**Product**
A battery-powered automated chest compressor, which presses an adult's breastbone during resuscitation.

**Who needs it, and why**
- Ambulance services and hospitals that order from our catalogue. Crews tire within minutes and can't compress by hand in a moving vehicle.
- A premium product: reliability comes before cost.

**Treatment**
- Depth 50 to 60 mm at 100 to 120 compressions a minute, as the guidelines ask; continuous or 30:2.
- Push: 550 N on the chest.
- Chests 165 to 300 mm high, from the support under the back to the breastbone, and up to 400 mm wide.
- Fitting it may not interrupt manual compressions for more than 10 s at a time.

**Safety**
- If power fails, the chest must be free to rise.
- A hung controller must not keep the drive pressing.
- The patient can be freed by hand, without power. Release controls stand 150 N.

**Supply**
- One hour of compressions on a charge.
- Battery swapped by hand, and no more than 100 Wh, for air transport.
- Runs and charges from our 24 V, 4.2 A adapter (5.5 x 2.5 mm plug).

**Carrying and surroundings**
- Under 8 kg with its battery.
- Ready for use, within 600 mm wide, 260 mm deep and 660 mm high.
- IP43; used in air from -10 to 40 °C.
- Takes our carrying strap, whose keyhole ends fit a 6 mm neck and a 9 mm head.

**Care**
- The part that touches the chest comes off by hand for cleaning.
- Customers post the powered part to us for service, and remove it without tools.

**Making**
- 1,500 a year.
- We are a small builder of medical equipment. Tooling that pays only above 10,000 products a year is out, and assembly is by hand.

The designer's answer:

## What 550 N asks of the frame

The machine pushes down on the chest and must hold itself down with the same force. So the frame is a closed loop: a support under the back, something over the chest, and a joint that carries 550 N.

At 101 compressions a minute a cycle lasts 0.59 s. With 53 mm down and 53 mm up, the mean speed is 106 / 0.59 = 180 mm/s; I allow 500 mm/s at the peak. Start heights from 165 to 300 mm, with 53 mm of depth below the lowest, put the pad between 300 and 112 mm above the board: 188 mm of working travel.

| Choice | Alternative, at the brief's limits | Taken |
|---|---|---|
| Frame | One side column, 236 mm from the chest's middle: 550 x 0.236 = 130 N·m at its foot | Arch on two feet: at most 550 x 0.472 / 4 = 65 N·m |
| Drive | Crank: its stroke is fixed, so 135 mm of height adjustment needs a second axis | Screw, which does both |
| Screw, 10 mm lead | Trapezoidal, 12 mm, about 60% efficient at a friction of 0.15: 550 x 0.010 / (2π x 0.6) = 1.5 N·m, and it runs back stiffly | Ball screw, 90%: 0.97 N·m, and it runs back |
| Piston guide | One tube in a fixed bush: 50 mm longer, so the machine stands 643 mm high; that fits, but the drive's weight sits 50 mm higher | Tube in a sleeve that also slides: 593 mm |

## A board first, then an arch that snaps on

The board goes under the patient in one short pause, and the arch over the chest in another. The arch's underside is about 347 mm above the floor and the board's middle is at 26 mm. At its upper stop the pad hangs 302 mm above the board, so a 300 mm chest fits. The legs stand about 454 mm apart at mid-chest.

Each leg has a stainless claw that snaps under an 8 mm pin in the board, 236 mm from the middle. A claw carries 550 / 2 = 275 N. Its seat slopes 6 degrees past neutral, so load pulls it shut. Lips on the board's tongues stand behind ribs in the legs, with 0.3 mm of play, so that a leg can't spread off its pin. A paddle in each leg's window swings the claw open.

The board is a closed box: a deck and a sole, both ribbed. Between its runners the sole bellies down, which makes the box 25 mm deep in place of 17. With skins of about 3.7 mm their spacing rises from 13.3 to 21.3 mm; stiffness goes with its square, so the belly's strip gains 2.6 times.

## The drive unit turns into the arch

The powered module enters a socket in the crown crosswise and turns 90 degrees. Two lugs then lie under a 4 mm stainless plate, and two ball plungers lift them 1.2 mm into pockets, where they can't turn. Chest load seats them harder. To remove the module, the user pushes it down 2 mm, with about 77 N, and turns it back.

## One axis: motor, screw and piston in line

A frameless motor sits round a hollow rotor that carries the ball nut; the 12 mm screw slides up through it.

- **Torque:** 0.05 N·m an ampere gives 1.0 N·m at 20 A, so 2π x 1.0 x 0.9 / 0.010 = 565 N. At the bridge's limit of 30 A it is 850 N, against 550 N from the chest and an estimated 250 N to accelerate the rotor.
- **Speed:** 500 mm/s on a 10 mm lead is 3,000 rpm. A 5 mm lead would halve the torque but double the speed, and so give the rotor four times the energy to stop.
- **Bearings:** the lower one, 25 x 37 x 7, takes the thrust against a shoulder. The upper one, 20 x 32 x 7, floats on a wave spring.
- **Ends of travel:** rubber stops lie 2 mm above and 4 mm below the working range. The upper one takes an estimated 3.1 J from the rotor. That force closes through nut, screw, cross pin and foot, and bypasses the bearings.

The 36 mm tube has four flats that stop it turning. At the bottom stop it still has 24.5 mm in its bush. For high chests the foot lifts the sleeve too, by up to 52.5 mm. Both acetal bushes are slit, so they don't seize in the cold.

## Power, stop and heat

Ten 18650 cells, five pairs in series, give 18.5 V x 5.3 Ah = 98 Wh. If the chest acts as a spring, the work is 550 x 0.053 / 2 x 101 / 60 = 25 W. With an estimated 34 W of losses that is 59 W, or 1.7 h.

There is no brake. Pause brings the pad back to its start and holds it there. Pause held for 1 s, a current over 31.5 A or a watchdog each clear a latch that cuts the gate drivers, whatever the controller does.

A fan draws air through a foam filter behind a draining sill, and it leaves through mesh-backed vents. Air and shells carry off about 1.9 W/K, so the air warms by 34 / 1.9 = 18 K. All leads stay inside module or battery; none runs to the piston. Ten spring contacts join the battery.

## Pieces meant for 1,500 a year

| Pieces | Material | Process and what it asks |
|---|---|---|
| Arch shells, liners, socket, deck, sole | PBT-GF30, stiff in damp air | Injection moulding; 0.6 degree draft. The arch's halves are alike, so one mould serves |
| Module shells, battery bay and case | PC-ABS V0 | Injection moulding |
| Levers, flaps, catches, piston foot | PA6-GF30 | Injection moulding |
| Tube, sleeve, spigot, motor housing | Aluminium 6061-T6 | Extruded, then turned; flats, grooves, lugs and fins run lengthwise |
| Rotor shaft, tube collar | Steel C45 | Turned; the shaft's seats ground |
| Claws, lock plate | Stainless 304 | Laser-cut, then folded or milled; no press dies |
| Tie rods, board pins, studs | Stainless 303; cold-drawn for the leg rods | Turned |
| Guide bushes | Acetal | Turned, broached, slit |
| Pad and keypad mat; handles | Silicone; EPDM | Pressed; handles round steel rods |
| Wipers, filters, stops | Felt, foam, mesh, NBR | Cut from sheet |
| Heat labels | Polycarbonate film, self-adhesive | Printed, then cut |

Motor, ball screw, bearings, encoder, fan, jack, cells and plungers are bought.

## Building it and opening it again

The motor and piston are built first, then boards and battery bay, then the two module shells and their heat labels. The board's halves are vibration-welded and its pins pressed in. The front arch shell receives liners, rods, latches, socket and handles; the rear shell closes over them with screws into the tie rods. One screw frees the fan's filter from outside.

## Check against the brief

The model below has no pack heater, and can't be released before the buyer has answered the question about charging.

| Target | Verdict |
|---|---|
| 50 to 60 mm deep | To be tested: 53 mm at the piston, less an estimated 1.85 mm of bending and 0.9 mm of latch play, leaves 50.2 mm. The 4 mm before the lower stop lets the controller add this |
| 100 to 120 a minute, two modes | 101, with a key for each mode; to be tested under load |
| 550 N | To be tested: with an estimated 22 N of drag on the piston it takes 572 / 28.3 = 20.2 A at the bottom of each stroke, just over the motor's rated 20 A; the bridge allows 30 A. The strength of arch, board and latches, also in fatigue at 6,060 strokes an hour, is still to be worked out |
| Chests 165 to 300 mm high, 400 mm wide | Met: between its stops the pad reaches from 302 to 108 mm above the board, against 300 and 165 - 53 = 112 mm; about 454 mm between the legs |
| Pauses under 10 s | To be tested |
| Chest free without power | To be tested; the screw runs back |
| Hung controller | Watchdog and latch; to be tested |
| Releases by hand, 150 N | To be tested. The lever's tie rod sees about 344 N over 128 mm, some 200 MPa if its ends are free, close to annealed 303's yield; the end screws should lower this. So the leg rods are cold-drawn 303 with a yield of at least 400 MPa, twice that stress; it is harder to tap |
| One hour | 1.7 h calculated; to be tested, above all in the cold |
| Battery under 100 Wh, swapped by hand | Met: 98 Wh, two finger catches |
| 24 V adapter | Charging below 0 °C: missed. The rest: to be tested. The pack must stay fitted, since it gives the peaks, and it doesn't charge outside 0 to 45 °C. In 40 °C air the module's inside reaches 58 °C, so the pack's own temperature must be calculated too. Question to the buyer: is charging in a warmer place enough, or is a pack heater worth its weight and current? |
| Under 8 kg | Met: 7.1 kg |
| 600 x 260 x 660 mm | Met: 527 x 229 x 593 mm |
| IP43, -10 to 40 °C | To be tested. I expect the motor housing at 87 °C in 40 °C air. The aluminium spigot is screwed to it and lies bare once the module is out, so it could burn a hand: a label on each module shell bears the hot-surface sign and an arrow down to the spigot, and the manual gives a time to cool before removal, which has still to be measured |
| Strap | Met: 6 mm neck, 9 mm head |
| Chest part off by hand | Met: the pad's lip snaps over the foot |
| Module out without tools, and posted | Removal: met; the module is pushed down 2 mm, turned 90 degrees and lifted out. Posting: still open; a box that guards the piston has yet to be designed and drop-tested |
| Cost, tooling, assembly | Not costed; quotes must show whether 1,500 a year pays for the moulds and extrusion dies. Assembly is by hand, save for the welds |

One more point stays open: bush play lets the pad sway an estimated 1.7 mm at its lowest. The piston needs it to slide freely, but until the bushes touch, the screw takes the side load; the nut's life under it needs a calculation before release.

design.py (build123d, millimetres) builds the pieces and their assembly, and ends with product, the parts list, where each made piece names the folder of its shop programs. Its other words: bodies: what moves as one, the first standing still; joins: how the copies of a body hold; joints: a tree, each at 0 in the pose drawn; after: joints that move first; holds_by: the pair that keeps a setting, or hand, or load; stops: copies that meet at the end of a range; couples: gears, screws, belts and cables; followers: pushed along until they touch; springs: their two ends; cables: drawn only; order: each copy with the way it comes from, and how far; show: about six seconds of the product at work; comes_out: pulls right out; yearly: how many are made in a year; spec: the ratings, loads, sizes and flows of such a product; turn: leaves its place by turning; drives: what moves each axis; tools: tool points with their payload; unit: two parts of one bought reducer or screw. Part 1 of 4:

FILE: design.py
"""Automated chest compressor: a backboard, an arch that latches onto it, and a battery-driven module that locks into the arch."""

import math
from functools import cache

from build123d import *


DRAFT = 0.6  # least draft of moulded walls, degrees
LEAN = math.tan(math.radians(DRAFT))
PITCH = {2: 0.4, 3: 0.5, 4: 0.7, 5: 0.8, 12: 1.75}
FAR = 120  # beyond the deepest moulding

# ---------------------------------------------------------------- arch
ARCH_WALL = 3.8
# The arch and its liners part on their middle plane
SEAM_SKIN, SEAM_LAP, SEAM_PLAY = 1.8, 2.5, 0.15  # each shell has a tongue along one leg's seam and a rebate along the other's
# Control sections from the crown to the foot: inner x, z; outer x, z; depth; the edge's two corners, from the inner face;
# shoulder depth and drop; neck depth.
ARCH_ROWS = [
    (0, 347, 0, 436, 74, 12, 46, 50, 33, 47),
    (38, 347, 39, 436, 74, 12, 46, 46, 32, 42),
    (62, 347, 73, 436, 74, 12, 46, 37, 31, 29),
    (73, 347, 78, 425, 74, 16, 42, 36, 22, 27),
    (86, 349, 79, 401, 74, 20, 38, 44, 7, 28),
    (105, 346, 110, 395, 74, 18, 35, 52, 11, 33),
    (139, 331, 162, 374, 75, 15, 29, 63, 11, 44),
    (180, 292, 208, 324, 79, 15, 26, 69, 11, 48),
    (213, 243, 238, 256, 80, 12, 21, 67, 10, 47),
    (228, 185, 255, 188, 77, 11, 19, 65, 7, 46),
    (227, 130, 254, 130, 74, 11, 20, 65, 6, 46),
    (224, 88, 257, 88, 76, 12, 21, 68, 6, 50),
    (220, 50, 266, 50, 93, 11, 20, 74, 11, 56),
]
FOOT_Z, NECK_Z = 54, 422.3  # the legs' soles and the module's platform
# The window's rim, from its bottom round to its top: (x, depth, z) on the outer face, at the crest and on the inner face.
WINDOW_ROWS = [
    ((251, -2, 188), (234, -2, 215), (219, -2, 220)),
    ((251, 13, 189), (233, 11, 216), (218, 13, 221)),
    ((248, 29, 200), (229, 24, 224), (215, 29, 231)),
    ((243, 43, 223), (222, 37, 240), (209, 42, 247)),
    ((229, 55, 262), (209, 45, 269), (194, 55, 275)),
    ((208, 64, 303), (190, 50, 300), (175, 60, 298)),
    ((179, 68, 341), (164, 51, 330), (151, 59, 321)),
    ((144, 61, 372), (138, 45, 351), (128, 53, 337)),
    ((116, 47, 388), (123, 37, 365), (108, 46, 346)),
    ((97, 29, 397), (118, 22, 371), (98, 29, 347)),
    ((95, -2, 398), (117, -2, 372), (97, -2, 347)),
]
LINER_GAP, LINER_WALL, LINER_TIP = 0.2, 2.4, (251.3, 191.2)
HANDLE_AT, HANDLE_TILT = (175, 321), 44  # axis, and the slope of the leg there
HANDLE_W, HANDLE_T, HANDLE_BULGE = 43, 20, 7
HANDLE_ROD_D, HANDLE_ROD_L = 10, 138
LINER_SCREW_AT, LINER_SEAT, LINER_BOSS_END = (193.5, 296.5), 73, 70
ROD_D, ROD_TAP = 8, 12  # tie rods between the shells, tapped M4
CROWN_ROD_AT, CROWN_ROD_L = (47.5, 407.5), 76
LEG_ROD_AT, LEG_ROD_L = (240, 169), 138  # the release lever turns on it
SEAT_T, SEAT_D, BOSS_D, ROD_PILOT = 3, 8.2, 12, 5
ARCH_RIBS = [((64, 340), (64, 412)), ((140, 322), (156, 382)), ((192, 254), (244, 272)), ((215, 146), (262, 146))]
RIB_T, RIB_TIP = 1.6, 21
NAMEPLATE = dict(tip=(86, 379), top=389, corner=(57, 363.5), nose=4)
NAMEPLATE_Y, NAMEPLATE_T = 73.4, 0.5
STUD_Z, STUD_X, STUD_WALL, STUD_NECK = 170, 249, 5.1, 13

# ---------------------------------------------------------------- foot latch (right leg; the left is the same, turned round)
STEM_W, STEM_T, STEM_Z = 18, 4.2, 179.5
STEM_FACE = [(226.2, STEM_Z), (223.2, 200), (215.5, 230)]  # flush with the leg's inner face
LEVER_HUB, LEVER_BORE, LEVER_SWING = 15, 8.2, 3.95
STEM_BACK, STEM_TIP = [(233.2, 190), (227.2, 210), (220.2, 230)], [(216.2, 243), (214.6, 243)]  # tapered for 150 N on the paddle
STEM_CORE, HEEL_CORE = [(237.4, 176.8), (230.3, 185.4), (226.2, 202)], (238.5, 161.2)
ARM_BACK, ARM_W, ARM_FLARE = [(236.4, 130), (240, 155), (243, 162.3), (245, 174.5)], 30, (112, 126, 155.5, 161.5)
LEVER_ARM = [(234.5, 160), (231.5, 130), (229.55, 108), (230, 102), (242.7, 86), (242.7, 83)]  # its inner face
PADDLE_TILT, PADDLE_W, PADDLE_H, PADDLE_T = 8, 72, 38, 3
CLAW_AT, CLAW_SHAFT_D, CLAW_SHAFT_L, CLAW_SWING = (241, 108), 6, 80, 16
CLAW_X, CLAW_T, CLAW_W, CLAW_R = 247, 2, 36, 2  # the web's inner face
CLAW_Z, CLAW_EAR, CLAW_TAIL, CLAW_TAIL_W = 60, 115, 133, 16
CLAW_RAMP, CLAW_BACK = [(242, CLAW_Z), (232.6, 72.6)], [(240.1, 84), (234, 100), (234, CLAW_EAR)]
SEAT_DROP, SEAT_SLOPE = 0.6, 15.5  # play under the pin, and the hook's rise, 6 degrees past neutral
LATCH_SCREWS = [(-8, 68), (8, 68)]
LATCH_SPRING = dict(wire=0.8, outer=8, coils=6, free=23, x=229.2, z=128)
FLAP_W, FLAP_TOP, FLAP_SHOULDER, FLAP_GAP, FLAP_T = 103, 119, 102, 3.75, 2.6
FLAP_FACE, FLAP_R = [(268, 40), (263.5, 60), (259.4, 80), (256.6, 100), (255.3, 120), (254.6, 140)], 430
FLAP_RIB_Z, FLAP_PAD_Y, FLAP_PAD_Z = (64, 106), 32, (67, 83)
GUIDE_X, GUIDE_Z, GUIDE_TILT = 245.5, 62, 1.6  # the foot of the guide rib, which leans in to the tongue's lip, so that the board props the legs apart under load
PIN_AT, PIN_D, PIN_L, PIN_KNURL = (236, 78), 8, 70, 6

# ---------------------------------------------------------------- backboard
BOARD_TOP = [(0, 26), (60, 29), (110, 38), (150, 52), (195, 71), (214, 81.5), (232, 88), (244, 89.9), (256, 90)]
BOARD_UNDER = [(0, 9), (60, 11.5), (110, 20), (150, 31.5), (195, 50), (214, 60), (232, 67), (255, 68)]
BOARD_HALF, SHOULDER_X, SHOULDER_Y, BOARD_WALL, BOARD_EDGE = 114.5, 206, 78, 3.8, 5
TONGUE_X, TONGUE_W, FORK_X, FORK_W = 243.5, 70, 227, 39
LIP_X, LIP_W, LIP_RAMP, LIP_TOP, LIP_PLAY = 240, 60, (2, 3.5), 97, 0.3  # the lips on the tongue's prongs, which keep a leg from spreading
SOLE_T, SKIRT, WELD_STROKE = 3.6, 1.3, 0.8  # the sole is welded to a ledge behind the deck's skirt
BOARD_RIBS_Y, BOARD_RIBS_X = (0, 52), (0, 45, 85, 185)
# The sole bellies down between the skids, where the board is bent most; ribs in the belly meet those of the deck.
BELLY_LINE, BELLY_FLANK, BELLY_RIB_T = [(0, 1), (40, 1), (75, 6), (110, 14), (145, 40)], [(58, 0), (84, 4), (108, 18)], 3  # x and z; y and rise
SKID_Y, SKID_W, SKID_X = (23, 68), 21, 129
SKID_LINE = [(-38, 28), (-26, 19), (-14, 5), (0, 0), (13, 5.5), (19, 20), (27, 33), (39, 44), (47, 54)]

# ---------------------------------------------------------------- module lock
BORE_D, LUG_R, LUG_W, LUG_Z = 66.6, 37.5, 16, 398
LOCK_Z, LOCK_T, LOCK_L, LOCK_W, LOCK_END = 414, 4, 146, 85.4, 40
POCKET_L, POCKET_W, POCKET_R, POCKET_DEPTH = 82, LUG_W + 0.6, 3.5, 1.2  # under the plate: the lugs rise into it and can't turn
ENTRY_L, ENTRY_W, ENTRY_CHAMFER, LOCK_PUSH = 2 * LUG_R + 1, LUG_W + 1, 0.8, 2  # pushed down, the lugs pass 0.8 under the plate
SOCKET_Z, SOCKET_FLANGE, SOCKET_IN, SOCKET_WALL = 346.5, 98, 76, 2.4
PLUNGER_X, PLUNGER_Z, PLUNGER_D, PLUNGER_L, PLUNGER_BALL, PLUNGER_STROKE = 63.5, 422.2, 12, 22, 8, 2.5  # two lift the module's 29 N with 66 N


# ---------------------------------------------------------------- piston drive
WORK_UP, WORK_DOWN, STROKE, LEAD = 109, 79, 53, 10  # the pad works from 300 down to 112 above the board
TRAVEL_UP, TRAVEL_DOWN = WORK_UP + 2, WORK_DOWN + 4  # to the rubber stops; the lower margin also covers the bending of arch and board, and the latches' play
BUFFER_T = 8  # 90 Shore A: it takes the rotor's 3.1 J in 2.5 mm, at 2.8 kN, and nothing rigid meets for 1 mm more
STOP_RING_D, STOP_RING_SEAT, STOP_RING_GRIP, STOP_RING_T = 15, 11, 0.3, 4  # the lower buffer, of the same rubber, stretched onto the screw's end under a hardened washer
PAD_D, PAD_Z, PAD_H = 62, 217, 9.3
FOOT_D, DISC_Z, DISC_T, COLLAR_D, COLLAR_Z, HUB_Z, CROSS_PIN_Z = 54, 219.5, 4, 41, 231, 232, 227.5
TUBE_D, TUBE_FLATS, TUBE_BORE, TUBE_TOP = 36, 34, 30.5, 403
STOP_D, STOP_SEAT, STOP_H = TUBE_D, 33, 4  # steel collar, flush with the tube: it trips the home switch
SLEEVE_D, SLEEVE_BORE, SLEEVE_Z, SLEEVE_SCREW_Z, GROOVE_W, GROOVE_FLOOR = 46, 40, 292, 327, 6, 21.7
SLEEVE_COLLAR, SLEEVE_TOP, SLEEVE_LIP, SLEEVE_SCREW_D = 50, 375, 1.5, 4
FOOT_RING, SLEEVE_RING = (35, 2.5), (45, 2)  # O-rings as buffers, not seals (bore and cord): the foot lifts the sleeve by one, and the sleeve lands on the other
# 28 N hold the sleeve down against 22 N of net drag from the tube, so that it moves only when the foot lifts it; then the spring rises to 49 N, and takes 2 J from a coasting piston.
SLEEVE_SPRING = dict(wire=2.5, outer=42, coils=14, free=203, seat=42.4, z=SLEEVE_TOP - 2)
SLEEVE_TRAVEL = TRAVEL_UP - (SLEEVE_Z - COLLAR_Z - FOOT_RING[1])
WIPER_T, WIPER_SQUEEZE, SLEEVE_WIPER_D = 2, 0.35, 56  # felt rings under both bushes
BUSH_PLAY, KEY_PLAY, GROOVE_PLAY = 0.05, 0.15, 0.25  # a side: on the turned lands, which guide, and on the drawn flats and the extruded grooves, which only stop turning
BUSH_SLIT, PISTON_SLIT_ANGLE, BUSH_HOLE_PLAY = 2, 45, 0.3  # both bushes are slit: from -20 to 70 C the slit takes up their change of length, and they can't shrink tight
SLEEVE_BUSH_D, SLEEVE_BUSH_Z, SLEEVE_BUSH_TOP, BUSH_SCREW_Z, BUSH_FIT = 54, 343.5, 370, 364, 0.03  # set screws pin both bushes in their seats
SPIGOT_D, SPIGOT_Z, FLUTE_Z, FLUTE_D, FLUTES = 63, 339, 358, 66, 16
SPIGOT_NECK, SPIGOT_TOP, SPIGOT_BORE, SPIGOT_SCREW_Z = 60, 440, 53, 435.5
NUT_D, NUT_Z, NUT_H, NOSE_D, NOSE_H = 24, HUB_Z + BUFFER_T + TRAVEL_UP, 24, 18, 8  # ball nut
SCREW_D, SCREW_TOP, JOURNAL_D, JOURNAL_L = 12, NUT_Z + NUT_H + NOSE_H + TRAVEL_DOWN + STOP_RING_T, 8, 8  # ball screw
QUILL_D, QUILL_BORE, QUILL_TOP = 20, 16, 586.5
THRUST_Z, THRUST, UPPER_Z, UPPER = 519, (25, 37, 7), 574, (20, 32, 7)  # bearings 6805 and 6804
SNAP_D, SNAP_W, SNAP_T = 38.2, 2.3, 1.5  # snap ring SB 37 under the lower bearing's outer ring: its groove's diameter, and its section
WAVE_SPRING, WAVE_H = (31.6, 27.5), 1.2  # under the upper bearing's outer ring, which floats; its fitted height
STATOR_D, STATOR_BORE, STATOR_Z, STACK, END_TURNS, MAGNET_BORE = 50, 35, 533, 32, 4, 24
HOUSING_D, HOUSING_FLATS, HOUSING_BORE, HOUSING_Z, HOUSING_TOP = 56, 54, 43, 431.5, 578
FIN_X, FIN_T, FIN_Y, FIN_Z = (9.5, 15, 20.5, 25.5), 1.6, 28.5, 526  # cooling fins round the stator
THROAT_D, THROAT_Z = 37.2, 505  # its shoulder seats the sleeve's spring; its bore centres the tube's collar at the home switch, whose face lies behind it
SHELL_SCREW_Z, MOUNT_SCREW_Z, CAP_SCREW_Z, HOME_Z, RESISTOR_Z = (445, 512), (467.5, 521.5), 575, 511.5, 480
BREATHER_D, BREATHER_Z = 5, (460, 475)  # the room behind the piston breathes the module's filtered air, and not through its guides
CAP_Z, CAP_TOP, LEAD_BUSH_D, LEAD_HOLES, READER_SCREWS = 571, 581, 5.5, [(15, -15), (15, 15)], [(-21, -8), (-21, 8)]
ENCODER_D, ENCODER_Z = 30, 583

# ---------------------------------------------------------------- module
MODULE_Z, MODULE_TOP, MODULE_WALL, MODULE_ARC = NECK_Z + LOCK_PUSH + 0.1, 592, 2.5, 155
ROOF_Z, ROOF_W, SHELL_SEAT = 586.5, 19, 34
MODULE_HALF, MODULE_DEPTH = (77.5, 75), (47.5, 42.5)  # at the bottom and at the top
SCOOP = [(-50, 555), (-45, 551.5), (-39, 545), (-36, 535), (-35.5, 520), (-38, 495), (-42.5, 465), (-48, 440), (-52, 425)]  # y, z
VENT_PITCH, VENT_W, VENT_OPEN = 7.6, 3.4, 538
VENTS = [(491, 548), (495, 548), (500.5, 548), (510, 546.5), (521.5, 543.5)]  # foot and head of each groove, from the middle outward
FILTER_W, FILTER_Z, FILTER_Y, FILTER_T = 77, (536.5, 551.5), 32, 0.5  # water-repellent mesh behind the outlets: it meets only filtered air, and is rinsed through the slots
BUTTON_AT, BUTTON_SIZE, DIMPLE_R, DIMPLE_DEPTH = (-63.2, 494.5), (10, 16), 35, 2.1
JACK_AT, JACK_Y, LAMP_AT, LAMP_Y, SOUNDER_AT = (26, 440.5), -43, (50, 438.6), -34, (52, 513.5)
CASE_SCREWS, CASE_JOINT = [(-58, 433), (62, 433), (64, 575), (-34, 579)], -14
PORT_Z, PORT_SIZE, COVER_X, COVER_SIZE, COVER_WALL = 445, (20, 14), 89, (50, 40), 2.2
KEYPAD_L, KEYPAD_W, KEYPAD_END, KEYPAD_Z, KEYPAD_FLANGE = 108, 48, 26, 588.2, 1.3
KEYS = {"power": (-40, 0), "up": (-20, 10), "down": (-20, -10), "run": (0, 13), "run 30:2": (0, -13), "pause": (21, 0)}
KEYPAD_LAMPS = [(40, -6), (40, 0), (40, 6)]
KEYPAD_RIBS, KEYPAD_BEAD = (6, 17, 28, 40, 50), 0.55
LAMP_WINDOW, WINDOW_T = (8, 20), 1  # clear silicone, cured into the mat, closes the lamps' holes
HEAT_LABEL, HEAT_LABEL_Z, HEAT_LABEL_T = (24, 28), 470, 0.25  # printed with the hot-surface sign, and an arrow down to the spigot
SOUNDER_Y, SOUNDER_D, SOUNDER_T = -31, 10, 3.2
# The fan draws air through a pocket in the rear shell, and it leaves by both vents; every other gap breathes outward. Rated work leaves 34 W inside (winding 22,
# screw and bearings 6, boards 6). 3.8 m3/h and the shells carry off 1.9 W/K: the air warms by 18 K, and the finned housing by 47 K.
FAN_AT, FAN_Y, FAN_SIDE, FAN_T, FAN_PITCH = (-56, 566), 5, 30, 15, 24
# Air enters under the pocket's cover, meets a blank wall, and rises to the foam on the windows; spray falls on the sill, which drains outward. One screw frees cover and foam.
INTAKE_W, INTAKE_Y, INTAKE_WALL, INTAKE_MOUTH, SILL_SLOPE = 26.4, 15, 1.8, 558, 20  # the pocket's side, its floor, and the cover's lower edge
GRILLE_W, GRILLE_Z, GRILLE_BAR = 25, (560, 578.5), 2  # the two windows in the floor
FAN_FILTER_T, FAN_FILTER_HELD, INTAKE_COVER_T = 3, 2, 2  # the foam as cut, and where the cover holds it
INTAKE_POST_AT, INTAKE_POST_D, INTAKE_SEAT_Y, INSERT_D, INSERT_L = (FAN_AT[0], 569.5), 8, 19.5, 4, 4
FAN_SCREWS = [(FAN_AT[0] + s * FAN_PITCH / 2, FAN_AT[1] - s * FAN_PITCH / 2) for s in (-1, 1)]

# ---------------------------------------------------------------- battery
PACK_Z, PACK_H, PACK_T, PACK_END_T, PACK_CORNER = BUTTON_AT[1], 102, 44, 40.6, 3
PACK_OUT, PACK_SEAM, PACK_IN, PACK_WALL = -107, -75.5, -33, 1.8
PACK_FLANK, PACK_SKIRT, PACK_LAP = 1.7, 0.95, 1.5  # least wall beside the cells, and the lap of the lid in the case
PACK_SCREWS = [(y, z) for y in (-17.2, 17.2) for z in (-48.4, 48.4)]
CELL_D, CELL_L, CELL_PITCH, CELL_X, STRIP_T = 18.4, 65, 18.6, -104, 0.2  # 18650 cells
SEPARATOR_W, SEPARATOR_T, PAIR_PITCH = 28, 0.25, 18.9  # insulating card between the pairs, whose adhesive bonds them into one block; it leaves room for cells of 18.6
BEAD_D, BEAD_L, BEAD_X, BEAD_Y = 2.4, 6, -74, 15.5  # a thermistor on each cell of the middle pair
SEAL_X, SEAL_T, SEAL_GAP, SEAL_SQUEEZE = -76.5, 4, 1.4, 0.3  # foam between the pack and the shells' mouth
CUSHION_FREE, CUSHION_T = 1.5, 1  # the foam as cut and as squeezed
CONTACTS, CONTACT_PITCH, GAUGE_Z = 10, 4, 34
RECESS_X, RECESS_Y, RECESS_H = (-47, -39.8), 20.3, 38
BAY_MOUTH, BAY_FLOOR, BAY_WALL, BAY_PLAY, BAY_LEAD_Y = -69, -29.5, 2, 0.4, 16
CATCH_AT, CATCH_T, CATCH_W, CATCH_SWING = (-52, -26.8), 3, 12, 8.5
CATCH_PIN_D, CATCH_PIN_L, CATCH_PIN_PLAY, CATCH_HUB = 2, 18, 0.2, 4.4
CATCH_SPRING = dict(wire=0.45, outer=5, coils=4, free=11, x=-44, y=-34.5)

# ---------------------------------------------------------------- boards
CARRIER_T, CARRIER_W, POST_Y, POST_Z = 2, 51, 21, (457, 515, 562)
POWER_X, POWER_W, POWER_Z, PCB_T, THIN_PCB_T, STANDOFF = 35, 58, (452, 567), 1.6, 1, 20
CONTROL_X, CONTROL_W, CONTROL_Z = POWER_X + PCB_T + STANDOFF, 50, (439, 520)
PACK_BOARD_X, PACK_BOARD = CELL_X + CELL_L + STRIP_T + CUSHION_T, (34, 86)
# Where the plugs stand on the boards: (y, z), and x, y on the keypad.
POWER_PLUGS = {"pack": (17, 533), "adapter": (-17, 524), "motor": (0, 559), "fan": (24, 553), "data": (23, 543), "resistor": (-11, 459)}
CONTROL_PLUGS = {"hall": (8, 515), "encoder": (-8, 515), "keypad": (0, 506), "home": (-10, 497), "front": (-17.4, 503)}
POWER_PLUG_H, RESISTOR_PLUG_H, SIGNAL_PLUG_H, TAB_Y, POLE_PITCH, MOTOR_PITCH, PLUG_HOLE = 16, 10, 8, 15.3, 5, 3.5, 1.8
HEADER_AT, KEYPAD_PLUG = (0, 470), (31, 0)


# ---------------------------------------------------------------- modelling aids
def blend(net, steps):
    """Rows of points at even steps along the cubic B-spline that has the given rows as control points."""
    ends = [[a * 2 - b for a, b in zip(net[i], net[j])] for i, j in ((0, 1), (-1, -2))]
    rows, out = [ends[0], *net, ends[1]], []
    for k in range((len(net) - 1) * steps + 1):
        i = min(k // steps, len(net) - 2)
        t = k / steps - i
        weights = ((1 - t) ** 3, 3 * t**3 - 6 * t * t + 4, -3 * t**3 + 3 * t * t + 3 * t + 1, t**3)
        out.append([sum((p * (w / 6) for p, w in zip(column, weights)), Vector()) for column in zip(*rows[i:i + 4])])
    return out


def moved_in(rows, depth):
    """The same rows of control points, moved square to their surface."""
    out = []
    for k, row in enumerate(rows):
        along = [b - a for a, b in zip(rows[max(k - 1, 0)], rows[min(k + 1, len(rows) - 1)])]
        normals = [(row[j + 1] - row[j]).cross(along[j] + along[j + 1]).normalized() for j in range(len(row) - 1)]
        pairs = zip([normals[0], *normals], [*normals, normals[-1]])
        out.append([p + (a + b) * (depth / (1 + a.dot(b))) for p, (a, b) in zip(row, pairs)])
    return out


def curve(points):
    return Edge.make_bspline(points, [0, 0, *range(len(points) - 1), len(points) - 2, len(points) - 2], 2)


def peg(tip, root, d, draft=DRAFT):
    """A boss or core pin: d across at its tip, and wider by its draft toward the root."""
    way = Vector(root) - Vector(tip)
    plane = Plane(tip, z_dir=way)
    if not draft:
        return Solid.make_cylinder(d / 2, way.length, plane)
    return Solid.make_cone(d / 2, d / 2 + way.length * math.tan(math.radians(draft)), way.length, plane)


def tapped(mouth, way, d, depth):
    """A blind tapped hole at its major diameter, with the tap drill's end below it."""
    core, bottom = d - PITCH[d], depth + 3 * PITCH[d]
    return turned([(0, 0), (d, 0), (d, depth), (core, depth), (core, bottom), (0, bottom + 0.3 * core)]).moved(Plane(mouth, z_dir=way).location)


def rib(a, b, root, thick):
    """A rib whose free edge runs from a to b; it thickens by its draft along the vector root."""
    a, b, root = Vector(a), Vector(b), Vector(root)
    along = (b - a).normalized()
    across = along.cross(root).normalized()
    rings = [Wire.make_polygon([p + root * k + along * (i * grow) + across * (j * (thick / 2 + grow)) for p, i, j in ((a, -1, -1), (b, 1, -1), (b, 1, 1), (a, -1, 1))])
             for k, grow in ((0, 0), (1, root.length * LEAN))]
    return Solid.make_loft(rings, ruled=True)


def prism(points, way):
    return Solid.extrude(Face(Wire.make_polygon(points)), way)


def block(x, y, z):
    return Solid.make_box(x[1] - x[0], y[1] - y[0], z[1] - z[0], Plane((x[0], y[0], z[0])))


def slab(low, high, x=(-300, 300), y=(-FAR, 3)):
    """All between two heights, which close in by the draft toward -y."""
    return prism([(x[0], v, z + way * v * LEAN) for v, z, way in ((y[0], low, -1), (y[1], low, -1), (y[1], high, 1), (y[0], high, 1))], (x[1] - x[0], 0, 0))


def along_y(at, y):
    return (at[0], y, at[1])


def ring(outer, inner, low, high):
    with BuildPart() as part:
        with BuildSketch(Plane.XY.offset(low)):
            Circle(outer / 2)
            if inner:
                Circle(inner / 2, mode=Mode.SUBTRACT)
        extrude(amount=high - low)
    return part.part


def turned(profile):
    """A piece revolved about z from (diameter, z) corners."""
    with BuildPart() as part:
        with BuildSketch(Plane.XZ):
            with BuildLine():
                Polyline([(d / 2, z) for d, z in profile], close=True)
            make_face()
        revolve(axis=Axis.Z)
    return part.part


def both_sides(half, plane=Plane.YZ):
    with BuildPart() as part:
        add(half)
        mirror(about=plane)
    return part.part


# ---------------------------------------------------------------- arch
def arch_section(xi, zi, xo, zo, depth, edge_in, edge_out, shoulder, drop, neck):
    inner, across = Vector(xi, 0, zi), Vector(xo - xi, 0, zo - zi)
    thick = across.length
    outline = [(-0.07, -2), (0.016 * depth, 0.45 * depth), (0.04 * depth, 0.88 * depth), (edge_in, depth), ((edge_in + edge_out) / 2, depth), (edge_out, depth),
               (thick - drop, shoulder), (thick - 0.05 * neck, neck), (thick - 0.018 * neck, 0.5 * neck), (thick + 0.07, -2)]
    return [inner + across * (t / thick) - Vector(0, y, 0) for t, y in outline]


@cache
def arch_body(inset=0.0):
    """The right front quarter of the arch, solid, or the room within a wall of inset."""
    net = [arch_section(*row) for row in ARCH_ROWS]
    net = [[Vector(-p.X, p.Y, p.Z) for p in row] for row in net[2:0:-1]] + net
    rows = moved_in(blend(net, 5)[7:], inset)
    rows[0] = [Vector(rows[0][0].X, p.Y, p.Z) for p in rows[0]]
    rows[-1] = [Vector(p.X, p.Y, ARCH_ROWS[-1][1]) for p in rows[-1]]
    body = Solid.make_loft([Wire([curve(row), Edge.make_line(row[-1], row[0])]) for row in rows])
    return body & slab(FOOT_Z + inset, NECK_Z - inset, (-bool(inset), 300), (-FAR, bool(inset)))


@cache
def window(inset=0.0):
    """The right window, open toward +y; inset narrows it."""
    net = []
    for outer, crest, inner in ([Vector(x, -y, z) for x, y, z in row] for row in WINDOW_ROWS):
        past = (outer - inner).normalized() * 14
        net.append([outer + past, outer, crest, inner, inner - past])
    face = Shell.make_loft([Wire([curve(row)]) for row in moved_in(blend(net, 6), inset)]).face()
    return Solid.extrude(face, (0, FAR, 0))


def flap_outline(gap_side, gap_top):
    """The arched opening at the foot of a leg, or the release flap in it: a face across x."""
    half, shoulder, top = FLAP_W / 2 - gap_side, FLAP_SHOULDER - gap_top, FLAP_TOP - gap_top
    with BuildSketch(Plane.YZ) as outline:
        with BuildLine():
            Polyline((-half, shoulder), (-half, FOOT_Z - 5), (half, FOOT_Z - 5), (half, shoulder))
            ThreePointArc((half, shoulder), (0, top), (-half, shoulder))
        make_face()
        fillet(outline.vertices().group_by(Axis.Y)[-1], 14 - gap_side)
    return outline.sketch.face()


def nameplate_outline(grow=0.0):
    (tip_x, tip_z), (corner_x, low), nose = NAMEPLATE["tip"], NAMEPLATE["corner"], NAMEPLATE["nose"]
    with BuildSketch() as outline:
        with BuildLine():
            ThreePointArc((-tip_x + nose, tip_z + nose), (0, NAMEPLATE["top"]), (tip_x - nose, tip_z + nose))
            for s in (-1, 1):
                ThreePointArc((s * (tip_x - nose), tip_z + nose), (s * tip_x, tip_z), (s * (tip_x - nose + 1), tip_z - nose))
                Line((s * (tip_x - nose + 1), tip_z - nose), (s * corner_x, low))
            Line((-corner_x, low), (corner_x, low))
        make_face()
        fillet(outline.vertices().group_by(Axis.Y)[0], 20)
        if grow:
            offset(amount=grow)
    return outline.sketch


TIE_RODS = [(CROWN_ROD_AT, CROWN_ROD_L), (LEG_ROD_AT, LEG_ROD_L)]
SHELF_Z = BOARD_TOP[-1][1] + 0.1


def guide_x(z):
    return GUIDE_X - (z - GUIDE_Z) * math.tan(math.radians(GUIDE_TILT))


@cache
def arch_room():
    """The hollow of that quarter, less its ribs and bosses."""
    back = (0, -FAR, 0)
    with BuildPart() as room:
        add(arch_body(ARCH_WALL))
        add([rib(along_y(a, -RIB_TIP), along_y(b, -RIB_TIP), back, RIB_T) for a, b in ARCH_RIBS], mode=Mode.SUBTRACT)
        shelf, key = LIP_TOP + 1.15, LIP_X - LIP_PLAY - 1.1
        add([rib((215, -RIB_TIP, shelf), (265, -RIB_TIP, shelf), back, 2),  # rests on the lip of the board's tongue
             rib((key, -RIB_TIP - 0.5, SHELF_Z), (key, -RIB_TIP - 0.5, shelf), back, 2),  # hooks behind that lip
             rib((GUIDE_X, -RIB_TIP - 1, GUIDE_Z), (guide_x(shelf), -RIB_TIP - 1, shelf), back, 2),  # guides the tongue's end, and stops the shut flap
             rib((CLAW_AT[0], -RIB_TIP - 1, shelf), (CLAW_AT[0], -RIB_TIP - 1, 146), back, RIB_T),
             peg(along_y(CLAW_AT, -CLAW_W / 2 - 0.5), along_y(CLAW_AT, -FAR), CLAW_SHAFT_D + 4.4)], mode=Mode.SUBTRACT)
        add(peg((LATCH_SPRING["x"], 0, LATCH_SPRING["z"]), (233, 0, LATCH_SPRING["z"]), LATCH_SPRING["outer"] + 0.6, 0))
        add([peg(along_y(at, ROD_PILOT - length / 2), along_y(at, -FAR), BOSS_D) for at, length in TIE_RODS], mode=Mode.SUBTRACT)
        add(peg(along_y(LINER_SCREW_AT, -LINER_BOSS_END), along_y(LINER_SCREW_AT, -FAR), BOSS_D), mode=Mode.SUBTRACT)
        add(peg(along_y(HANDLE_AT, 8 - HANDLE_ROD_L / 2), along_y(HANDLE_AT, -FAR), HANDLE_ROD_D + 4.5), mode=Mode.SUBTRACT)
        add([peg(along_y(at, -length / 2), along_y(at, ROD_PILOT + 9 - length / 2), ROD_D + 0.1) for at, length in TIE_RODS])
        add([peg(along_y(HANDLE_AT, -HANDLE_ROD_L / 2 - 0.2), along_y(HANDLE_AT, 9 - HANDLE_ROD_L / 2), HANDLE_ROD_D + 0.1),
             peg(along_y(HANDLE_AT, -73.5), along_y(HANDLE_AT, -HANDLE_ROD_L / 2), HANDLE_ROD_D - 1.6)])
        add([peg(along_y(CLAW_AT, -CLAW_SHAFT_L / 2 - 0.2), along_y(CLAW_AT, -CLAW_W / 2), CLAW_SHAFT_D + 0.05, 0.5),
             peg(along_y(CLAW_AT, -71), along_y(CLAW_AT, -CLAW_SHAFT_L / 2), CLAW_SHAFT_D - 1.4, 0.5)])
    return room.part


def arch_notches():
    """Openings across the seam of the two shells."""
    tongue = TONGUE_W / 2 + 0.5
    return [window(),
            ring(SOCKET_FLANGE + 0.6, 0, 340, 354), ring(2 * LUG_R + 2, 0, NECK_Z - 6, NECK_Z + 3),
            peg((PLUNGER_X, 0, NECK_Z - 6), (PLUNGER_X, 0, NECK_Z + 3), PLUNGER_D + 0.6, 0),
            peg((STUD_X - 1, 0, STUD_Z), (258, 0, STUD_Z), STUD_NECK + 0.2, 0),
            block((212, 232), (-STEM_W / 2 - 0.5, 1), (STEM_Z - 1.3, 228)),
            prism([(214, 1, 45), (214, -tongue, 45), (214, -tongue, SHELF_Z), (214, -RIB_TIP + 2, SHELF_Z + 1.6), (214, 1, SHELF_Z + 3)], (TONGUE_X - 215, 0, 0)),
            block((232, 275), (-FLAP_W / 2 + 1, 1), (45, FOOT_Z + ARCH_WALL + 2)),
            Solid.extrude(flap_outline(0, 0).moved(Location((CLAW_X + CLAW_T + 0.5, 0, 0))), (25, 0, 0))]


def arch_holes():
    """Screw seats and the nameplate's recess, sunk from the front."""
    seats = [(at, length / 2 + SEAT_T, 4.5) for at, length in TIE_RODS] + [(LINER_SCREW_AT, LINER_SEAT, 3.9)]
    holes = [peg(along_y(at, -y), along_y(at, -FAR), SEAT_D, 1) for at, y, d in seats]
    holes += [peg(along_y(at, SEAT_T + 0.5 - y), along_y(at, -y - 1), d, 0) for at, y, d in seats]
    return holes + [Solid.extrude((Plane.XZ.offset(NAMEPLATE_Y) * nameplate_outline(0.2)).face(), (0, -5, 0))]


@cache
def arch_quarter():
    with BuildPart() as quarter:
        add(arch_body())
        add(arch_room(), mode=Mode.SUBTRACT)
        add(arch_notches(), mode=Mode.SUBTRACT)
        add(arch_holes(), mode=Mode.SUBTRACT)
    return quarter.part


def seam_faces(solid):
    return solid.faces().filter_by(Plane.XZ).group_by(Axis.Y)[-1]


def seam_band(inset, spare):
    """The seam's plane, further than inset from the outside; it stops spare short of the latch spring's axis."""
    x, z = LATCH_SPRING["x"], LATCH_SPRING["z"]
    return seam_faces(arch_body(inset) & (block((0, 300), (-5, 0), (0, 500)) - block((x - 8, x + 8), (-6, 1), (z - spare, z + spare))))[0]


@cache
def arch_tongue():
    band = seam_band(SEAM_SKIN + SEAM_PLAY, 6.5)
    return [Solid.extrude(strip, (0, SEAM_LAP, 0)) for wall in seam_faces(arch_quarter()) if (lap := wall & band) for strip in lap.faces()]


@cache
def arch_rebate():
    return Solid.extrude(seam_band(SEAM_SKIN, 6), (0, -SEAM_LAP - 2 * SEAM_PLAY, 0))


@cache
def make_arch_shell():
    with BuildPart() as shell:
        add(arch_quarter())
        add(arch_rebate(), mode=Mode.SUBTRACT)
        mirror(about=Plane.YZ, mode=Mode.REPLACE)
        add([arch_quarter(), *arch_tongue()])
    return shell.part


def liner_openings():
    return [peg(along_y(HANDLE_AT, -30), along_y(HANDLE_AT, -FAR), HANDLE_ROD_D + 0.4, 0.5),
            peg(along_y(LINER_SCREW_AT, -54), along_y(LINER_SCREW_AT, -FAR), 2.6, 0.5)]


def liner_slot():
    return prism([(205, 1, 240), (220.6, 1, 240), (231.4, 1, 200), (205, 1, 200)], (0, -STEM_W / 2 - 1.5, 0))


@cache
def liner_outside():
    with BuildPart() as liner:
        add(arch_body() & window(LINER_GAP))
        add(peg(along_y(LINER_SCREW_AT, -LINER_BOSS_END), along_y(LINER_SCREW_AT, -35), 7))
        add(prism([(LINER_TIP[0] + y * LEAN, y, 180) for y in (1, -20)] + [(260, -20, 180), (260, 1, 180)], (0, 0, 25)), mode=Mode.SUBTRACT)  # a flat for the gate
    return liner.part


@cache
def make_right_liner():
    with BuildPart() as liner:
        add(liner_outside())
        add(window(LINER_GAP + LINER_WALL), mode=Mode.SUBTRACT)
        add([*liner_openings(), liner_slot()], mode=Mode.SUBTRACT)
    return liner.part


def make_left_liner():
    with BuildPart() as liner:
        add(make_right_liner())
        mirror(about=Plane.YZ, mode=Mode.REPLACE)
    return liner.part


@cache
def make_handle():
    with BuildPart() as half:
        for k in range(-1, 6):
            bulge, less = HANDLE_BULGE * (1 - (k / 4) ** 2), 0.3 * k
            with BuildSketch(Plane.XZ.offset(13 * k)):
                with Locations(Location(HANDLE_AT, -HANDLE_TILT) * Location((0, bulge / 2))):
                    Ellipse(HANDLE_W / 2 - less, (HANDLE_T + bulge) / 2 - less)
        loft()
        add(window(2 * LINER_GAP + LINER_WALL), mode=Mode.INTERSECT)
        split(bisect_by=Plane.XZ)
        add(peg(along_y(HANDLE_AT, 1), along_y(HANDLE_AT, -FAR), HANDLE_ROD_D, 0), mode=Mode.SUBTRACT)
    return both_sides(half.part, Plane.XZ)


def make_handle_rod():
    with BuildPart() as rod:
        Cylinder(HANDLE_ROD_D / 2, HANDLE_ROD_L)
        chamfer(rod.edges().filter_by(GeomType.CIRCLE), 0.3)
    return rod.part


def tie_rod(length):
    with BuildPart() as rod:
        Cylinder(ROD_D / 2, length)
        chamfer(rod.edges().filter_by(GeomType.CIRCLE), 0.5)
        for way in (1, -1):
            add(tapped((0, 0, way * length / 2), (0, 0, -way), 4, ROD_TAP), mode=Mode.SUBTRACT)
    return rod.part


def make_crown_rod():
    return tie_rod(CROWN_ROD_L)


def make_leg_rod():
    return tie_rod(LEG_ROD_L)


def make_nameplate():
    with BuildPart() as plate:
        extrude(nameplate_outline(), NAMEPLATE_T, dir=(0, 0, 1))
    return plate.part


# The strap's stud from its flange outward: (diameter, z).
STUD = [(17, -1.2), (17, 0), (STUD_NECK, 0), (STUD_NECK, STUD_WALL), (18, STUD_WALL), (18, STUD_WALL + 1), (6, STUD_WALL + 1), (6, STUD_WALL + 3.5), (9, STUD_WALL + 3.5),
        (9, STUD_WALL + 4.7), (7, STUD_WALL + 5.7)]


def make_strap_stud():
    return turned([(0, STUD[0][1]), *STUD, (0, STUD[-1][1])])


# ---------------------------------------------------------------- foot latch
PADDLE_PLANE = Plane((STEM_FACE[-1][0] - 0.2, 0, STEM_FACE[-1][1] - 0.5), (0, 1, 0), (math.cos(math.radians(PADDLE_TILT)), 0, math.sin(math.radians(PADDLE_TILT))))


def paddle_outline(inset=0.0):
    half, hip, foot = PADDLE_W / 2 + 2.5 - 1.6 * inset, PADDLE_H - 13 - 0.3 * inset, inset - 1
    with BuildSketch() as fan:
        with BuildLine():
            Line((-STEM_W / 2, foot), (STEM_W / 2, foot))
            for s in (-1, 1):
                ThreePointArc((s * STEM_W / 2, foot), (s * (25 - 0.7 * inset), 8 + 0.7 * inset), (s * half, hip))
            ThreePointArc((-half, hip), (0, PADDLE_H - inset), (half, hip))
        make_face()
        fillet(fan.vertices().group_by(Axis.Y)[-1], 6 - inset)
    return fan.sketch


def lever_cores(side):
    """The pockets in one flank, above and below the hub, which leave an I-section."""
    (neck, knee, top, heel), root = [Vector(along_y(p, 1.5 * side)) for p in (*STEM_CORE, HEEL_CORE)], Vector(0, side * ARM_W / 2, 0)
    return [rib(neck, knee, root, 3.2), rib(knee, top, root, 2.2), peg(knee, knee + root, 4.6), peg(heel, heel + root, 2.8)]


@cache
def make_release_lever():
    (hub_x, hub_z), (toe, low, high, heel) = LEG_ROD_AT, ARM_FLARE
    widths = [(STEM_W, 80), (STEM_W, toe), (ARM_W, low), (ARM_W, high), (STEM_W, heel), (STEM_W, 250)]
    with BuildPart() as lever:
        with BuildSketch(Plane.XZ):
            with BuildLine():
                ThreePointArc(*STEM_FACE)
                Polyline(STEM_FACE[0], (hub_x - 9, STEM_Z - 0.4), (hub_x - 5, hub_z + 4), *LEVER_ARM, *[(x + STEM_T, z) for x, z in LEVER_ARM[:1:-1]], *ARM_BACK, STEM_BACK[0])
                ThreePointArc(*STEM_BACK)
                Polyline(STEM_BACK[-1], *STEM_TIP, STEM_FACE[-1])
            make_face()
            with Locations(LEG_ROD_AT):
                Circle(LEVER_HUB / 2)
                Circle(LEVER_BORE / 2, mode=Mode.SUBTRACT)
        extrude(amount=ARM_W, both=True)
        with BuildSketch(Plane.YZ):
            Polygon([(s * width / 2, z) for s in (1, -1) for width, z in widths[::s]], align=None)
        extrude(amount=260, mode=Mode.INTERSECT)
        add(lever_cores(1) + lever_cores(-1), mode=Mode.SUBTRACT)
        with BuildSketch(PADDLE_PLANE):
            add(paddle_outline())
        extrude(amount=PADDLE_T, dir=(1, 0, 0))
        with BuildSketch(PADDLE_PLANE):  # rim
            add(paddle_outline())
            add(paddle_outline(2.2), mode=Mode.SUBTRACT)
            Rectangle(STEM_W + 0.4, 8, mode=Mode.SUBTRACT)
        extrude(amount=1.6, dir=(-1, 0, 0))
        for y in (-STEM_W / 2, STEM_W / 2):  # two ribs behind the paddle
            sides = [Wire.make_polygon([PADDLE_PLANE.from_local_coords((y + j * t, v, w)) for v, j in ((a, -1), (b, -1), (b, 1), (a, 1))])
                     for a, b, w, t in ((2, PADDLE_H - 5, 1, 1.2), (7, 15, -7, 0.9))]
            add(Solid.make_loft(sides, ruled=True))
        for row, count in enumerate((9, 7, 5)):  # grip studs
            spots = [Vector(0, 58 - 5 * row).rotate(Axis.Z, 6.5 * (k - count // 2)) + Vector(0, PADDLE_H - 63, PADDLE_T - 0.2) for k in range(count)]
            add([Solid.make_cone(1.4, 0.8, 0.9, Plane(PADDLE_PLANE.from_local_coords(p), z_dir=PADDLE_PLANE.z_dir)) for p in spots])
        add(peg((225, 0, LATCH_SPRING["z"]), (240, 0, LATCH_SPRING["z"]), LATCH_SPRING["outer"] + 1.5, 0), mode=Mode.SUBTRACT)
    return lever.part


def claw_flange():
    """The hook on each flange: a ramp to snap on, and a seat that the load draws shut."""
    root, r, slope = CLAW_X - CLAW_R, PIN_D / 2 + 0.1, math.radians(SEAT_SLOPE)
    flank = (PIN_AT[0] + r, PIN_AT[1] - SEAT_DROP)
    seat = (PIN_AT[0] - r * math.sin(slope), flank[1] - r * math.cos(slope))
    tip = (CLAW_RAMP[1][0], seat[1] + (seat[0] - CLAW_RAMP[1][0]) * math.tan(slope))
    with BuildSketch() as hook:
        with BuildLine():
            Polyline(flank, *CLAW_BACK, (root, CLAW_EAR), (root, CLAW_Z), *CLAW_RAMP, tip, seat)
            RadiusArc(seat, flank, -r)
        make_face()
    return hook.sketch


def claw_web():
    flat, tail = CLAW_W / 2 - CLAW_T - CLAW_R, CLAW_TAIL_W / 2
    with BuildSketch() as web:
        Polygon((-flat, CLAW_Z), (flat, CLAW_Z), (flat, CLAW_EAR), (tail, CLAW_EAR + 6), (tail, CLAW_TAIL), (-tail, CLAW_TAIL), (-tail, CLAW_EAR + 6), (-flat, CLAW_EAR), align=None)
        with Locations(*LATCH_SCREWS, (0, LATCH_SPRING["z"])):
            Circle(1.55, mode=Mode.SUBTRACT)
    return web.sketch


def make_claw():
    flat = CLAW_W / 2 - CLAW_T - CLAW_R
    with BuildPart() as claw:
        with BuildSketch(Plane.XY.offset(CLAW_Z)):
            with Locations((CLAW_X - CLAW_R, flat)):
                Circle(CLAW_R + CLAW_T)
                Circle(CLAW_R, mode=Mode.SUBTRACT)
                Rectangle(9, 9, align=Align.MIN, mode=Mode.INTERSECT)
        extrude(amount=CLAW_EAR - CLAW_Z)
        extrude(Plane.XZ.offset(-CLAW_W / 2) * claw_flange(), CLAW_T, dir=(0, -1, 0))
        mirror(about=Plane.XZ)
        extrude(Plane.YZ.offset(CLAW_X) * claw_web(), CLAW_T, dir=(1, 0, 0))
        add(peg(along_y(CLAW_AT, -CLAW_W), along_y(CLAW_AT, CLAW_W), CLAW_SHAFT_D + 0.1, 0), mode=Mode.SUBTRACT)
    return claw.part


@cache
def behind_flap(depth):
    """All that lies more than depth behind the flap's face."""
    face = [(x - depth, z) for x, z in FLAP_FACE]
    with BuildPart() as behind:
        with BuildSketch(Plane.XZ):
            with BuildLine():
                Spline(face)
                Polyline(face[0], (200, face[0][1]), (200, face[-1][1]), face[-1])
            make_face()
        revolve(axis=Axis((FLAP_FACE[2][0] - FLAP_R, 0, 0), (0, 0, 1)), revolution_arc=15)
    return both_sides(behind.part, Plane.XZ)


def make_release_flap():
    with BuildPart() as flap:
        with BuildSketch(Plane.YZ.offset(240)):
            add(Plane.YZ.to_local_coords(flap_outline(0.6, FLAP_GAP)))
            with Locations((0, FOOT_Z + 1)):
                Rectangle(2 * FLAP_W, 20, align=(Align.CENTER, Align.MAX), mode=Mode.SUBTRACT)
            with Locations((0, FOOT_Z + 7 - 78)):
                Circle(78, mode=Mode.SUBTRACT)  # finger scallop
        extrude(amount=35)
        add(behind_flap(FLAP_T), mode=Mode.SUBTRACT)
        add([peg((CLAW_X + CLAW_T, y, z), (261, y, z), 6) for y, z in LATCH_SCREWS])
        add([rib((CLAW_X + CLAW_T, y, FLAP_RIB_Z[0]), (CLAW_X + CLAW_T, y, FLAP_RIB_Z[1]), (15, 0, 0), RIB_T) for y, z in LATCH_SCREWS])  # lie on the claw's web
        add([rib(*[(guide_x(z) + 1.15, y, z) for z in FLAP_PAD_Z], (16, 0, 0), RIB_T) for y in (-FLAP_PAD_Y, FLAP_PAD_Y)])  # carry a push on the flap into the shells
        add(behind_flap(0), mode=Mode.INTERSECT)
        add([peg((259, y, z), (CLAW_X, y, z), 2.3, 0.5) for y, z in LATCH_SCREWS], mode=Mode.SUBTRACT)
    return flap.part


def make_latch_spring():
    return ring(LATCH_SPRING["outer"], LATCH_SPRING["outer"] - 2 * LATCH_SPRING["wire"], 0, CLAW_X - LATCH_SPRING["x"])


# ---------------------------------------------------------------- backboard
@cache
def below(line, lift=0.0):
    """All under the board's top or underside, or under that line lifted."""
    points = [(x, z + lift * (1 + x / 1500)) for x, z in line]
    with BuildPart() as under:
        with BuildSketch(Plane.XZ):
            with BuildLine():
                Spline([(-x, z) for x, z in points[:0:-1]] + points)
                x, z = points[-1]
                Polyline((x, z), (x + 30, z), (x + 30, -40), (-x - 30, -40), (-x - 30, z), (-x, z))
            make_face()
        extrude(amount=FAR + 30, both=True)
    return under.part


def board_plan(inset=0.0):
    with BuildSketch() as plan:
        with BuildLine():
            ThreePointArc((-SHOULDER_X, SHOULDER_Y), (0, BOARD_HALF), (SHOULDER_X, SHOULDER_Y))
            for s in (-1, 1):
                Polyline([(s * x, y) for x, y in ((SHOULDER_X, SHOULDER_Y), (SHOULDER_X, TONGUE_W / 2), (TONGUE_X + 9, TONGUE_W / 2), (TONGUE_X + 9, 0))])
            mirror(about=Plane.XZ)
        make_face()
        corners = plan.vertices().filter_by(lambda v: abs(abs(v.X) - SHOULDER_X) < 0.1)
        fillet(corners, 11)
        if inset:
            offset(amount=-inset)
    return plan.sketch


def board_prism(inset=0.0):
    """The plan, rising with draft."""
    with BuildPart() as column:
        for z in (0, 100):
            with BuildSketch(Plane.XY.offset(z)):
                add(board_plan(inset + z * LEAN))
        loft(ruled=True)
    return column.part


def forks(inset=0.0):
    cuts = []
    for s in (-1, 1):
        cuts += [rib((s * (FORK_X - inset), 0, 60), (s * 270, 0, 60), (0, 0, 40), FORK_W + 2 * inset), rib((s * (TONGUE_X - inset), 0, 60), (s * 270, 0, 60), (0, 0, 40), 2 * TONGUE_W)]
    return cuts


def tongue_lips():
    """They stand up inside the legs; the ramp draws a spread leg in as it comes down."""
    (run, rise), foot, end = LIP_RAMP, LIP_TOP - 10, TONGUE_X + 2
    side = [(LIP_X - 0.1, foot), (LIP_X, LIP_TOP - rise), (LIP_X + run, LIP_TOP), (end, LIP_TOP), (end, foot)]
    lip = prism([(x, -LIP_W, z) for x, z in side], (0, 2 * LIP_W, 0)) & rib((LIP_X - 2, 0, LIP_TOP + 1), (end + 2, 0, LIP_TOP + 1), (0, 0, -12), LIP_W)
    return [lip, lip.rotate(Axis.Z, 180)]


@cache
def deck_body(inset=0.0):
    with BuildPart() as deck:
        add(board_prism(inset) & below(tuple(BOARD_TOP), -inset))
        top = deck.faces().filter_by(lambda f: f.normal_at().Z > 0.5)
        fillet(top.edges().filter_by(lambda e: abs(e.center().X) < TONGUE_X + 3), BOARD_EDGE - inset)
        if not inset:
            add(tongue_lips())
        add(forks(inset), mode=Mode.SUBTRACT)
    return deck.part

@cache
def sole_plate(inset=SKIRT + WELD_STROKE):
    """The sole's plan, or that of its rebate in the deck, from the floor up to the weld."""
    return (board_prism(inset) & below(tuple(BOARD_UNDER), SOLE_T)) - forks(inset)


def board_ribs(tip, root, thick):
    """The grid of ribs, between the heights of their free edges and of their roots."""
    way, ribs = (0, 0, root - tip), []
    for s in (-1, 1):
        ribs += [rib((-250, s * y, tip), (250, s * y, tip), way, thick) for y in BOARD_RIBS_Y if y or s > 0]
        ribs += [rib((s * x, -FAR, tip), (s * x, FAR, tip), way, thick) for x in BOARD_RIBS_X if x or s > 0]
    return ribs


@cache
def deck_room():
    """The hollow under the deck, less the ledge and the ribs that the sole is welded to."""
    return deck_body(BOARD_WALL) - board_ribs(0, 95, 1.7) + sole_plate(SKIRT)


@cache
def deck_moulding():
    with BuildPart() as deck:
        add(deck_body())
        add(deck_room(), mode=Mode.SUBTRACT)
        add(below(tuple(BOARD_UNDER)), mode=Mode.SUBTRACT)
    return deck.part


def make_board_deck():
    with BuildPart() as deck:
        add(deck_moulding())
        add([peg((x, -TONGUE_W, PIN_AT[1]), (x, TONGUE_W, PIN_AT[1]), PIN_D - 0.05, 0) for x in (-PIN_AT[0], PIN_AT[0])], mode=Mode.SUBTRACT)
    return deck.part


def make_board_pin():
    """Knurled at the end that goes in last."""
    return turned([(0, -PIN_L / 2), (PIN_D - 1, -PIN_L / 2), (PIN_D, 0.5 - PIN_L / 2), (PIN_D, PIN_L / 2 - 0.5), (PIN_D - 1, PIN_L / 2), (0, PIN_L / 2)])


@cache
def skids(inset=0.0):
    """The eight runners under the board, or the hollows in them."""
    half = SKID_W / 2
    across = [(half + 8, 70), (half + 2, 22), (half, 3), (half - 5, 0), (5 - half, 0), (-half, 3), (-half - 2, 22), (-half - 8, 70)]
    rows = moved_in(blend([[Vector(SKID_X + x, y, z + lift) for y, lift in across] for x, z in SKID_LINE], 4), inset)
    skid = Solid.make_loft([Wire([curve(row), Edge.make_line(row[-1], row[0])]) for row in rows])
    return [skid.moved(Location((0, 0, 0), (0, 0, turn)) * Location((0, s * y, -1.7))) for turn in (0, 180) for s in (-1, 1) for y in SKID_Y]


@cache
def belly(inset=0.0):
    """The belly under the board's middle, or the hollow in it."""
    line, across = [(-x, z) for x, z in BELLY_LINE[:0:-1]] + BELLY_LINE, BELLY_FLANK[::-1] + [(-y, lift) for y, lift in BELLY_FLANK]
    rows = moved_in(blend([[Vector(x, y, z + lift) for y, lift in across] for x, z in line], 3), inset)
    return Solid.make_loft([Wire([curve(row), Edge.make_line(row[-1], row[0])]) for row in rows])


@cache
def belly_room():
    """That hollow up to the weld, less its ribs, which are wider than the deck's."""
    return (belly(SOLE_T) & below(tuple(BOARD_UNDER), SOLE_T)) - board_ribs(25, 0, BELLY_RIB_T)


@cache
def make_board_sole():
    with BuildPart() as sole:
        add(sole_plate() - (below(tuple(BOARD_UNDER)) - belly()))
        add([skid & below(tuple(BOARD_UNDER), SOLE_T / 2) for skid in skids()])
        add(belly_room(), mode=Mode.SUBTRACT)
        add(skids(SOLE_T), mode=Mode.SUBTRACT)
    return sole.part


# ---------------------------------------------------------------- module lock
def lock_stops():
    """Four ribs in the socket, at the ends of the lugs' quarter turn."""
    flank, down = LUG_W / 2 + 0.05 + (LOCK_Z - LUG_Z) * LEAN + 1, (0, 0, SOCKET_Z + 2 - LOCK_Z)
    pair = [rib((33.4, -flank, LOCK_Z), (38, -flank, LOCK_Z), down, 2), rib((-flank, 33.4, LOCK_Z), (-flank, 38, LOCK_Z), down, 2)]
    return pair + [stop.rotate(Axis.Z, 180) for stop in pair]


def make_crown_socket():
    floor, fall, (x, z) = SOCKET_Z + 3.6, (LOCK_Z - SOCKET_Z) * LEAN, CROWN_ROD_AT
    with BuildPart() as lug:  # a sleeve on each of the crown's tie rods
        add(peg((x, ROD_PILOT + 0.1 - CROWN_ROD_L / 2, z), (x, 0, z), ROD_D + 4))
        add(prism([(39.6, 0, z + 6), (x, 0, z + 6), (x + 4, 0, z - 4), (39.6, 0, z - 40)], (0, -1.5, 0)))
        add([rib((38, -12, z), (x - 5, -12, z), (0, 12, 0), 2), block((x + 5, x + ROD_D / 2 + 2.8), (-2.5, 0), (z - 1.5, z + 1.5))])  # web, and a pad for the gate
        add(peg((x, 0, z), (x, -CROWN_ROD_L / 2, z), ROD_D + 0.1, 0.5), mode=Mode.SUBTRACT)
    with BuildPart() as socket:
        add(turned([(0, SOCKET_Z), (SOCKET_FLANGE - 2, SOCKET_Z), (SOCKET_FLANGE, SOCKET_Z + 1), (SOCKET_FLANGE, floor - 1), (SOCKET_IN + 2 * SOCKET_WALL, floor),
                    (SOCKET_IN + 2 * SOCKET_WALL + fall, LOCK_Z), (0, LOCK_Z)]))
        add(both_sides(both_sides(lug.part, Plane.XZ)))
        add(turned([(0, SOCKET_Z), (SPIGOT_D + 0.6, SOCKET_Z), (SPIGOT_D + 0.6, floor - 1), (SPIGOT_D + 2.6, floor), (SOCKET_IN - fall, floor), (SOCKET_IN + fall, LOCK_Z), (0, LOCK_Z)]), mode=Mode.SUBTRACT)
        add(lock_stops())
    return socket.part


def lock_outline():
    with BuildSketch() as outline:
        with BuildLine():
            ThreePointArc((-LOCK_L / 2, LOCK_END / 2), (0, LOCK_W / 2), (LOCK_L / 2, LOCK_END / 2))
            for s in (-1, 1):
                Line((s * LOCK_L / 2, LOCK_END / 2), (s * LOCK_L / 2, 0))
            mirror(about=Plane.XZ)
        make_face()
        fillet(outline.vertices().filter_by(lambda v: abs(v.Y) > 1), 4)
        Circle(BORE_D / 2, mode=Mode.SUBTRACT)
        RectangleRounded(ENTRY_W, ENTRY_L, 1, mode=Mode.SUBTRACT)  # the lugs' way in
    return outline.sketch


def make_lock_plate():
    with BuildPart() as plate:
        extrude(lock_outline(), LOCK_T, dir=(0, 0, 1))
        with BuildSketch():
            RectangleRounded(POCKET_L, POCKET_W, POCKET_R)
        extrude(amount=POCKET_DEPTH, mode=Mode.SUBTRACT)
        with BuildSketch():  # lead-in for the lugs as they begin to turn
            RectangleRounded(ENTRY_W + 2 * ENTRY_CHAMFER, ENTRY_L + 2 * ENTRY_CHAMFER, 1 + ENTRY_CHAMFER)
        extrude(amount=ENTRY_CHAMFER + 0.2, taper=45, mode=Mode.SUBTRACT)
        with Locations((-PLUNGER_X, 0, LOCK_T), (PLUNGER_X, 0, LOCK_T)):
            Hole(PLUNGER_D / 2)
    return plate.part


# ---------------------------------------------------------------- piston drive
def radial(r0, r1, z, d, angles):
    return [peg((r0, 0, z), (r1, 0, z), d, 0).rotate(Axis.Z, a) for a in angles]


QUARTERS, DIAGONALS = (0, 90, 180, 270), (45, 135, 225, 315)


def make_patient_pad():
    with BuildPart() as pad:
        add(turned([(0, PAD_Z), (PAD_D - 1, PAD_Z), (PAD_D, PAD_Z + PAD_H / 2), (PAD_D - 1, PAD_Z + PAD_H), (FOOT_D - 1.8, PAD_Z + PAD_H), (FOOT_D - 1.8, DISC_Z + DISC_T),
                    (FOOT_D, DISC_Z + DISC_T), (FOOT_D, DISC_Z), (0, DISC_Z)]))
        fillet(pad.edges().filter_by(GeomType.CIRCLE).filter_by(lambda e: abs(2 * e.radius - PAD_D + 1) < 0.01), 2.6)
    return pad.part


def foot_moulding():
    deck, rim, d = DISC_Z + DISC_T, PAD_Z + PAD_H + 0.7, 0.35
    with BuildPart() as foot:
        add(turned([(0, DISC_Z), (FOOT_D - 1, DISC_Z), (FOOT_D, DISC_Z + 0.5), (FOOT_D, deck), (FOOT_D - 2, deck), (FOOT_D - 2.4, rim), (FOOT_D - 6, rim), (FOOT_D - 6.4, deck),
                    (COLLAR_D + d, deck), (COLLAR_D, COLLAR_Z), (TUBE_D + 0.6, COLLAR_Z), (TUBE_D + 0.3, deck), (TUBE_BORE - 0.45, deck), (TUBE_BORE - 0.45 - d, HUB_Z - 0.6),
                    (TUBE_BORE - 2, HUB_Z), (22.5, HUB_Z), (22.5 - d, deck), (15 + d, deck), (15, HUB_Z), (JOURNAL_D + 0.35, HUB_Z), (JOURNAL_D + 0.05, deck), (0, deck)]))
        add([rib((7, 0, HUB_Z), (12, 0, HUB_Z), (0, 0, deck - 1 - HUB_Z), 2).rotate(Axis.Z, a) for a in (0, 180, *DIAGONALS)])  # with both hubs, they back the buffer
        gusset = rib((COLLAR_D / 2 - 0.6, 0, COLLAR_Z), (FOOT_D / 2 - 2, 0, rim), (0, 0, -3.9), 2) + rib((COLLAR_D / 2 - 0.6, 0, rim + 1.5), (FOOT_D / 2 - 3, 0, rim), (0, 0, -5.5), 2)
        add([gusset.rotate(Axis.Z, 15 + 30 * k) for k in range(12)])
    return foot.part


def cross_pin_hole():
    return peg((0, -30, CROSS_PIN_Z), (0, 30, CROSS_PIN_Z), 4, 0)
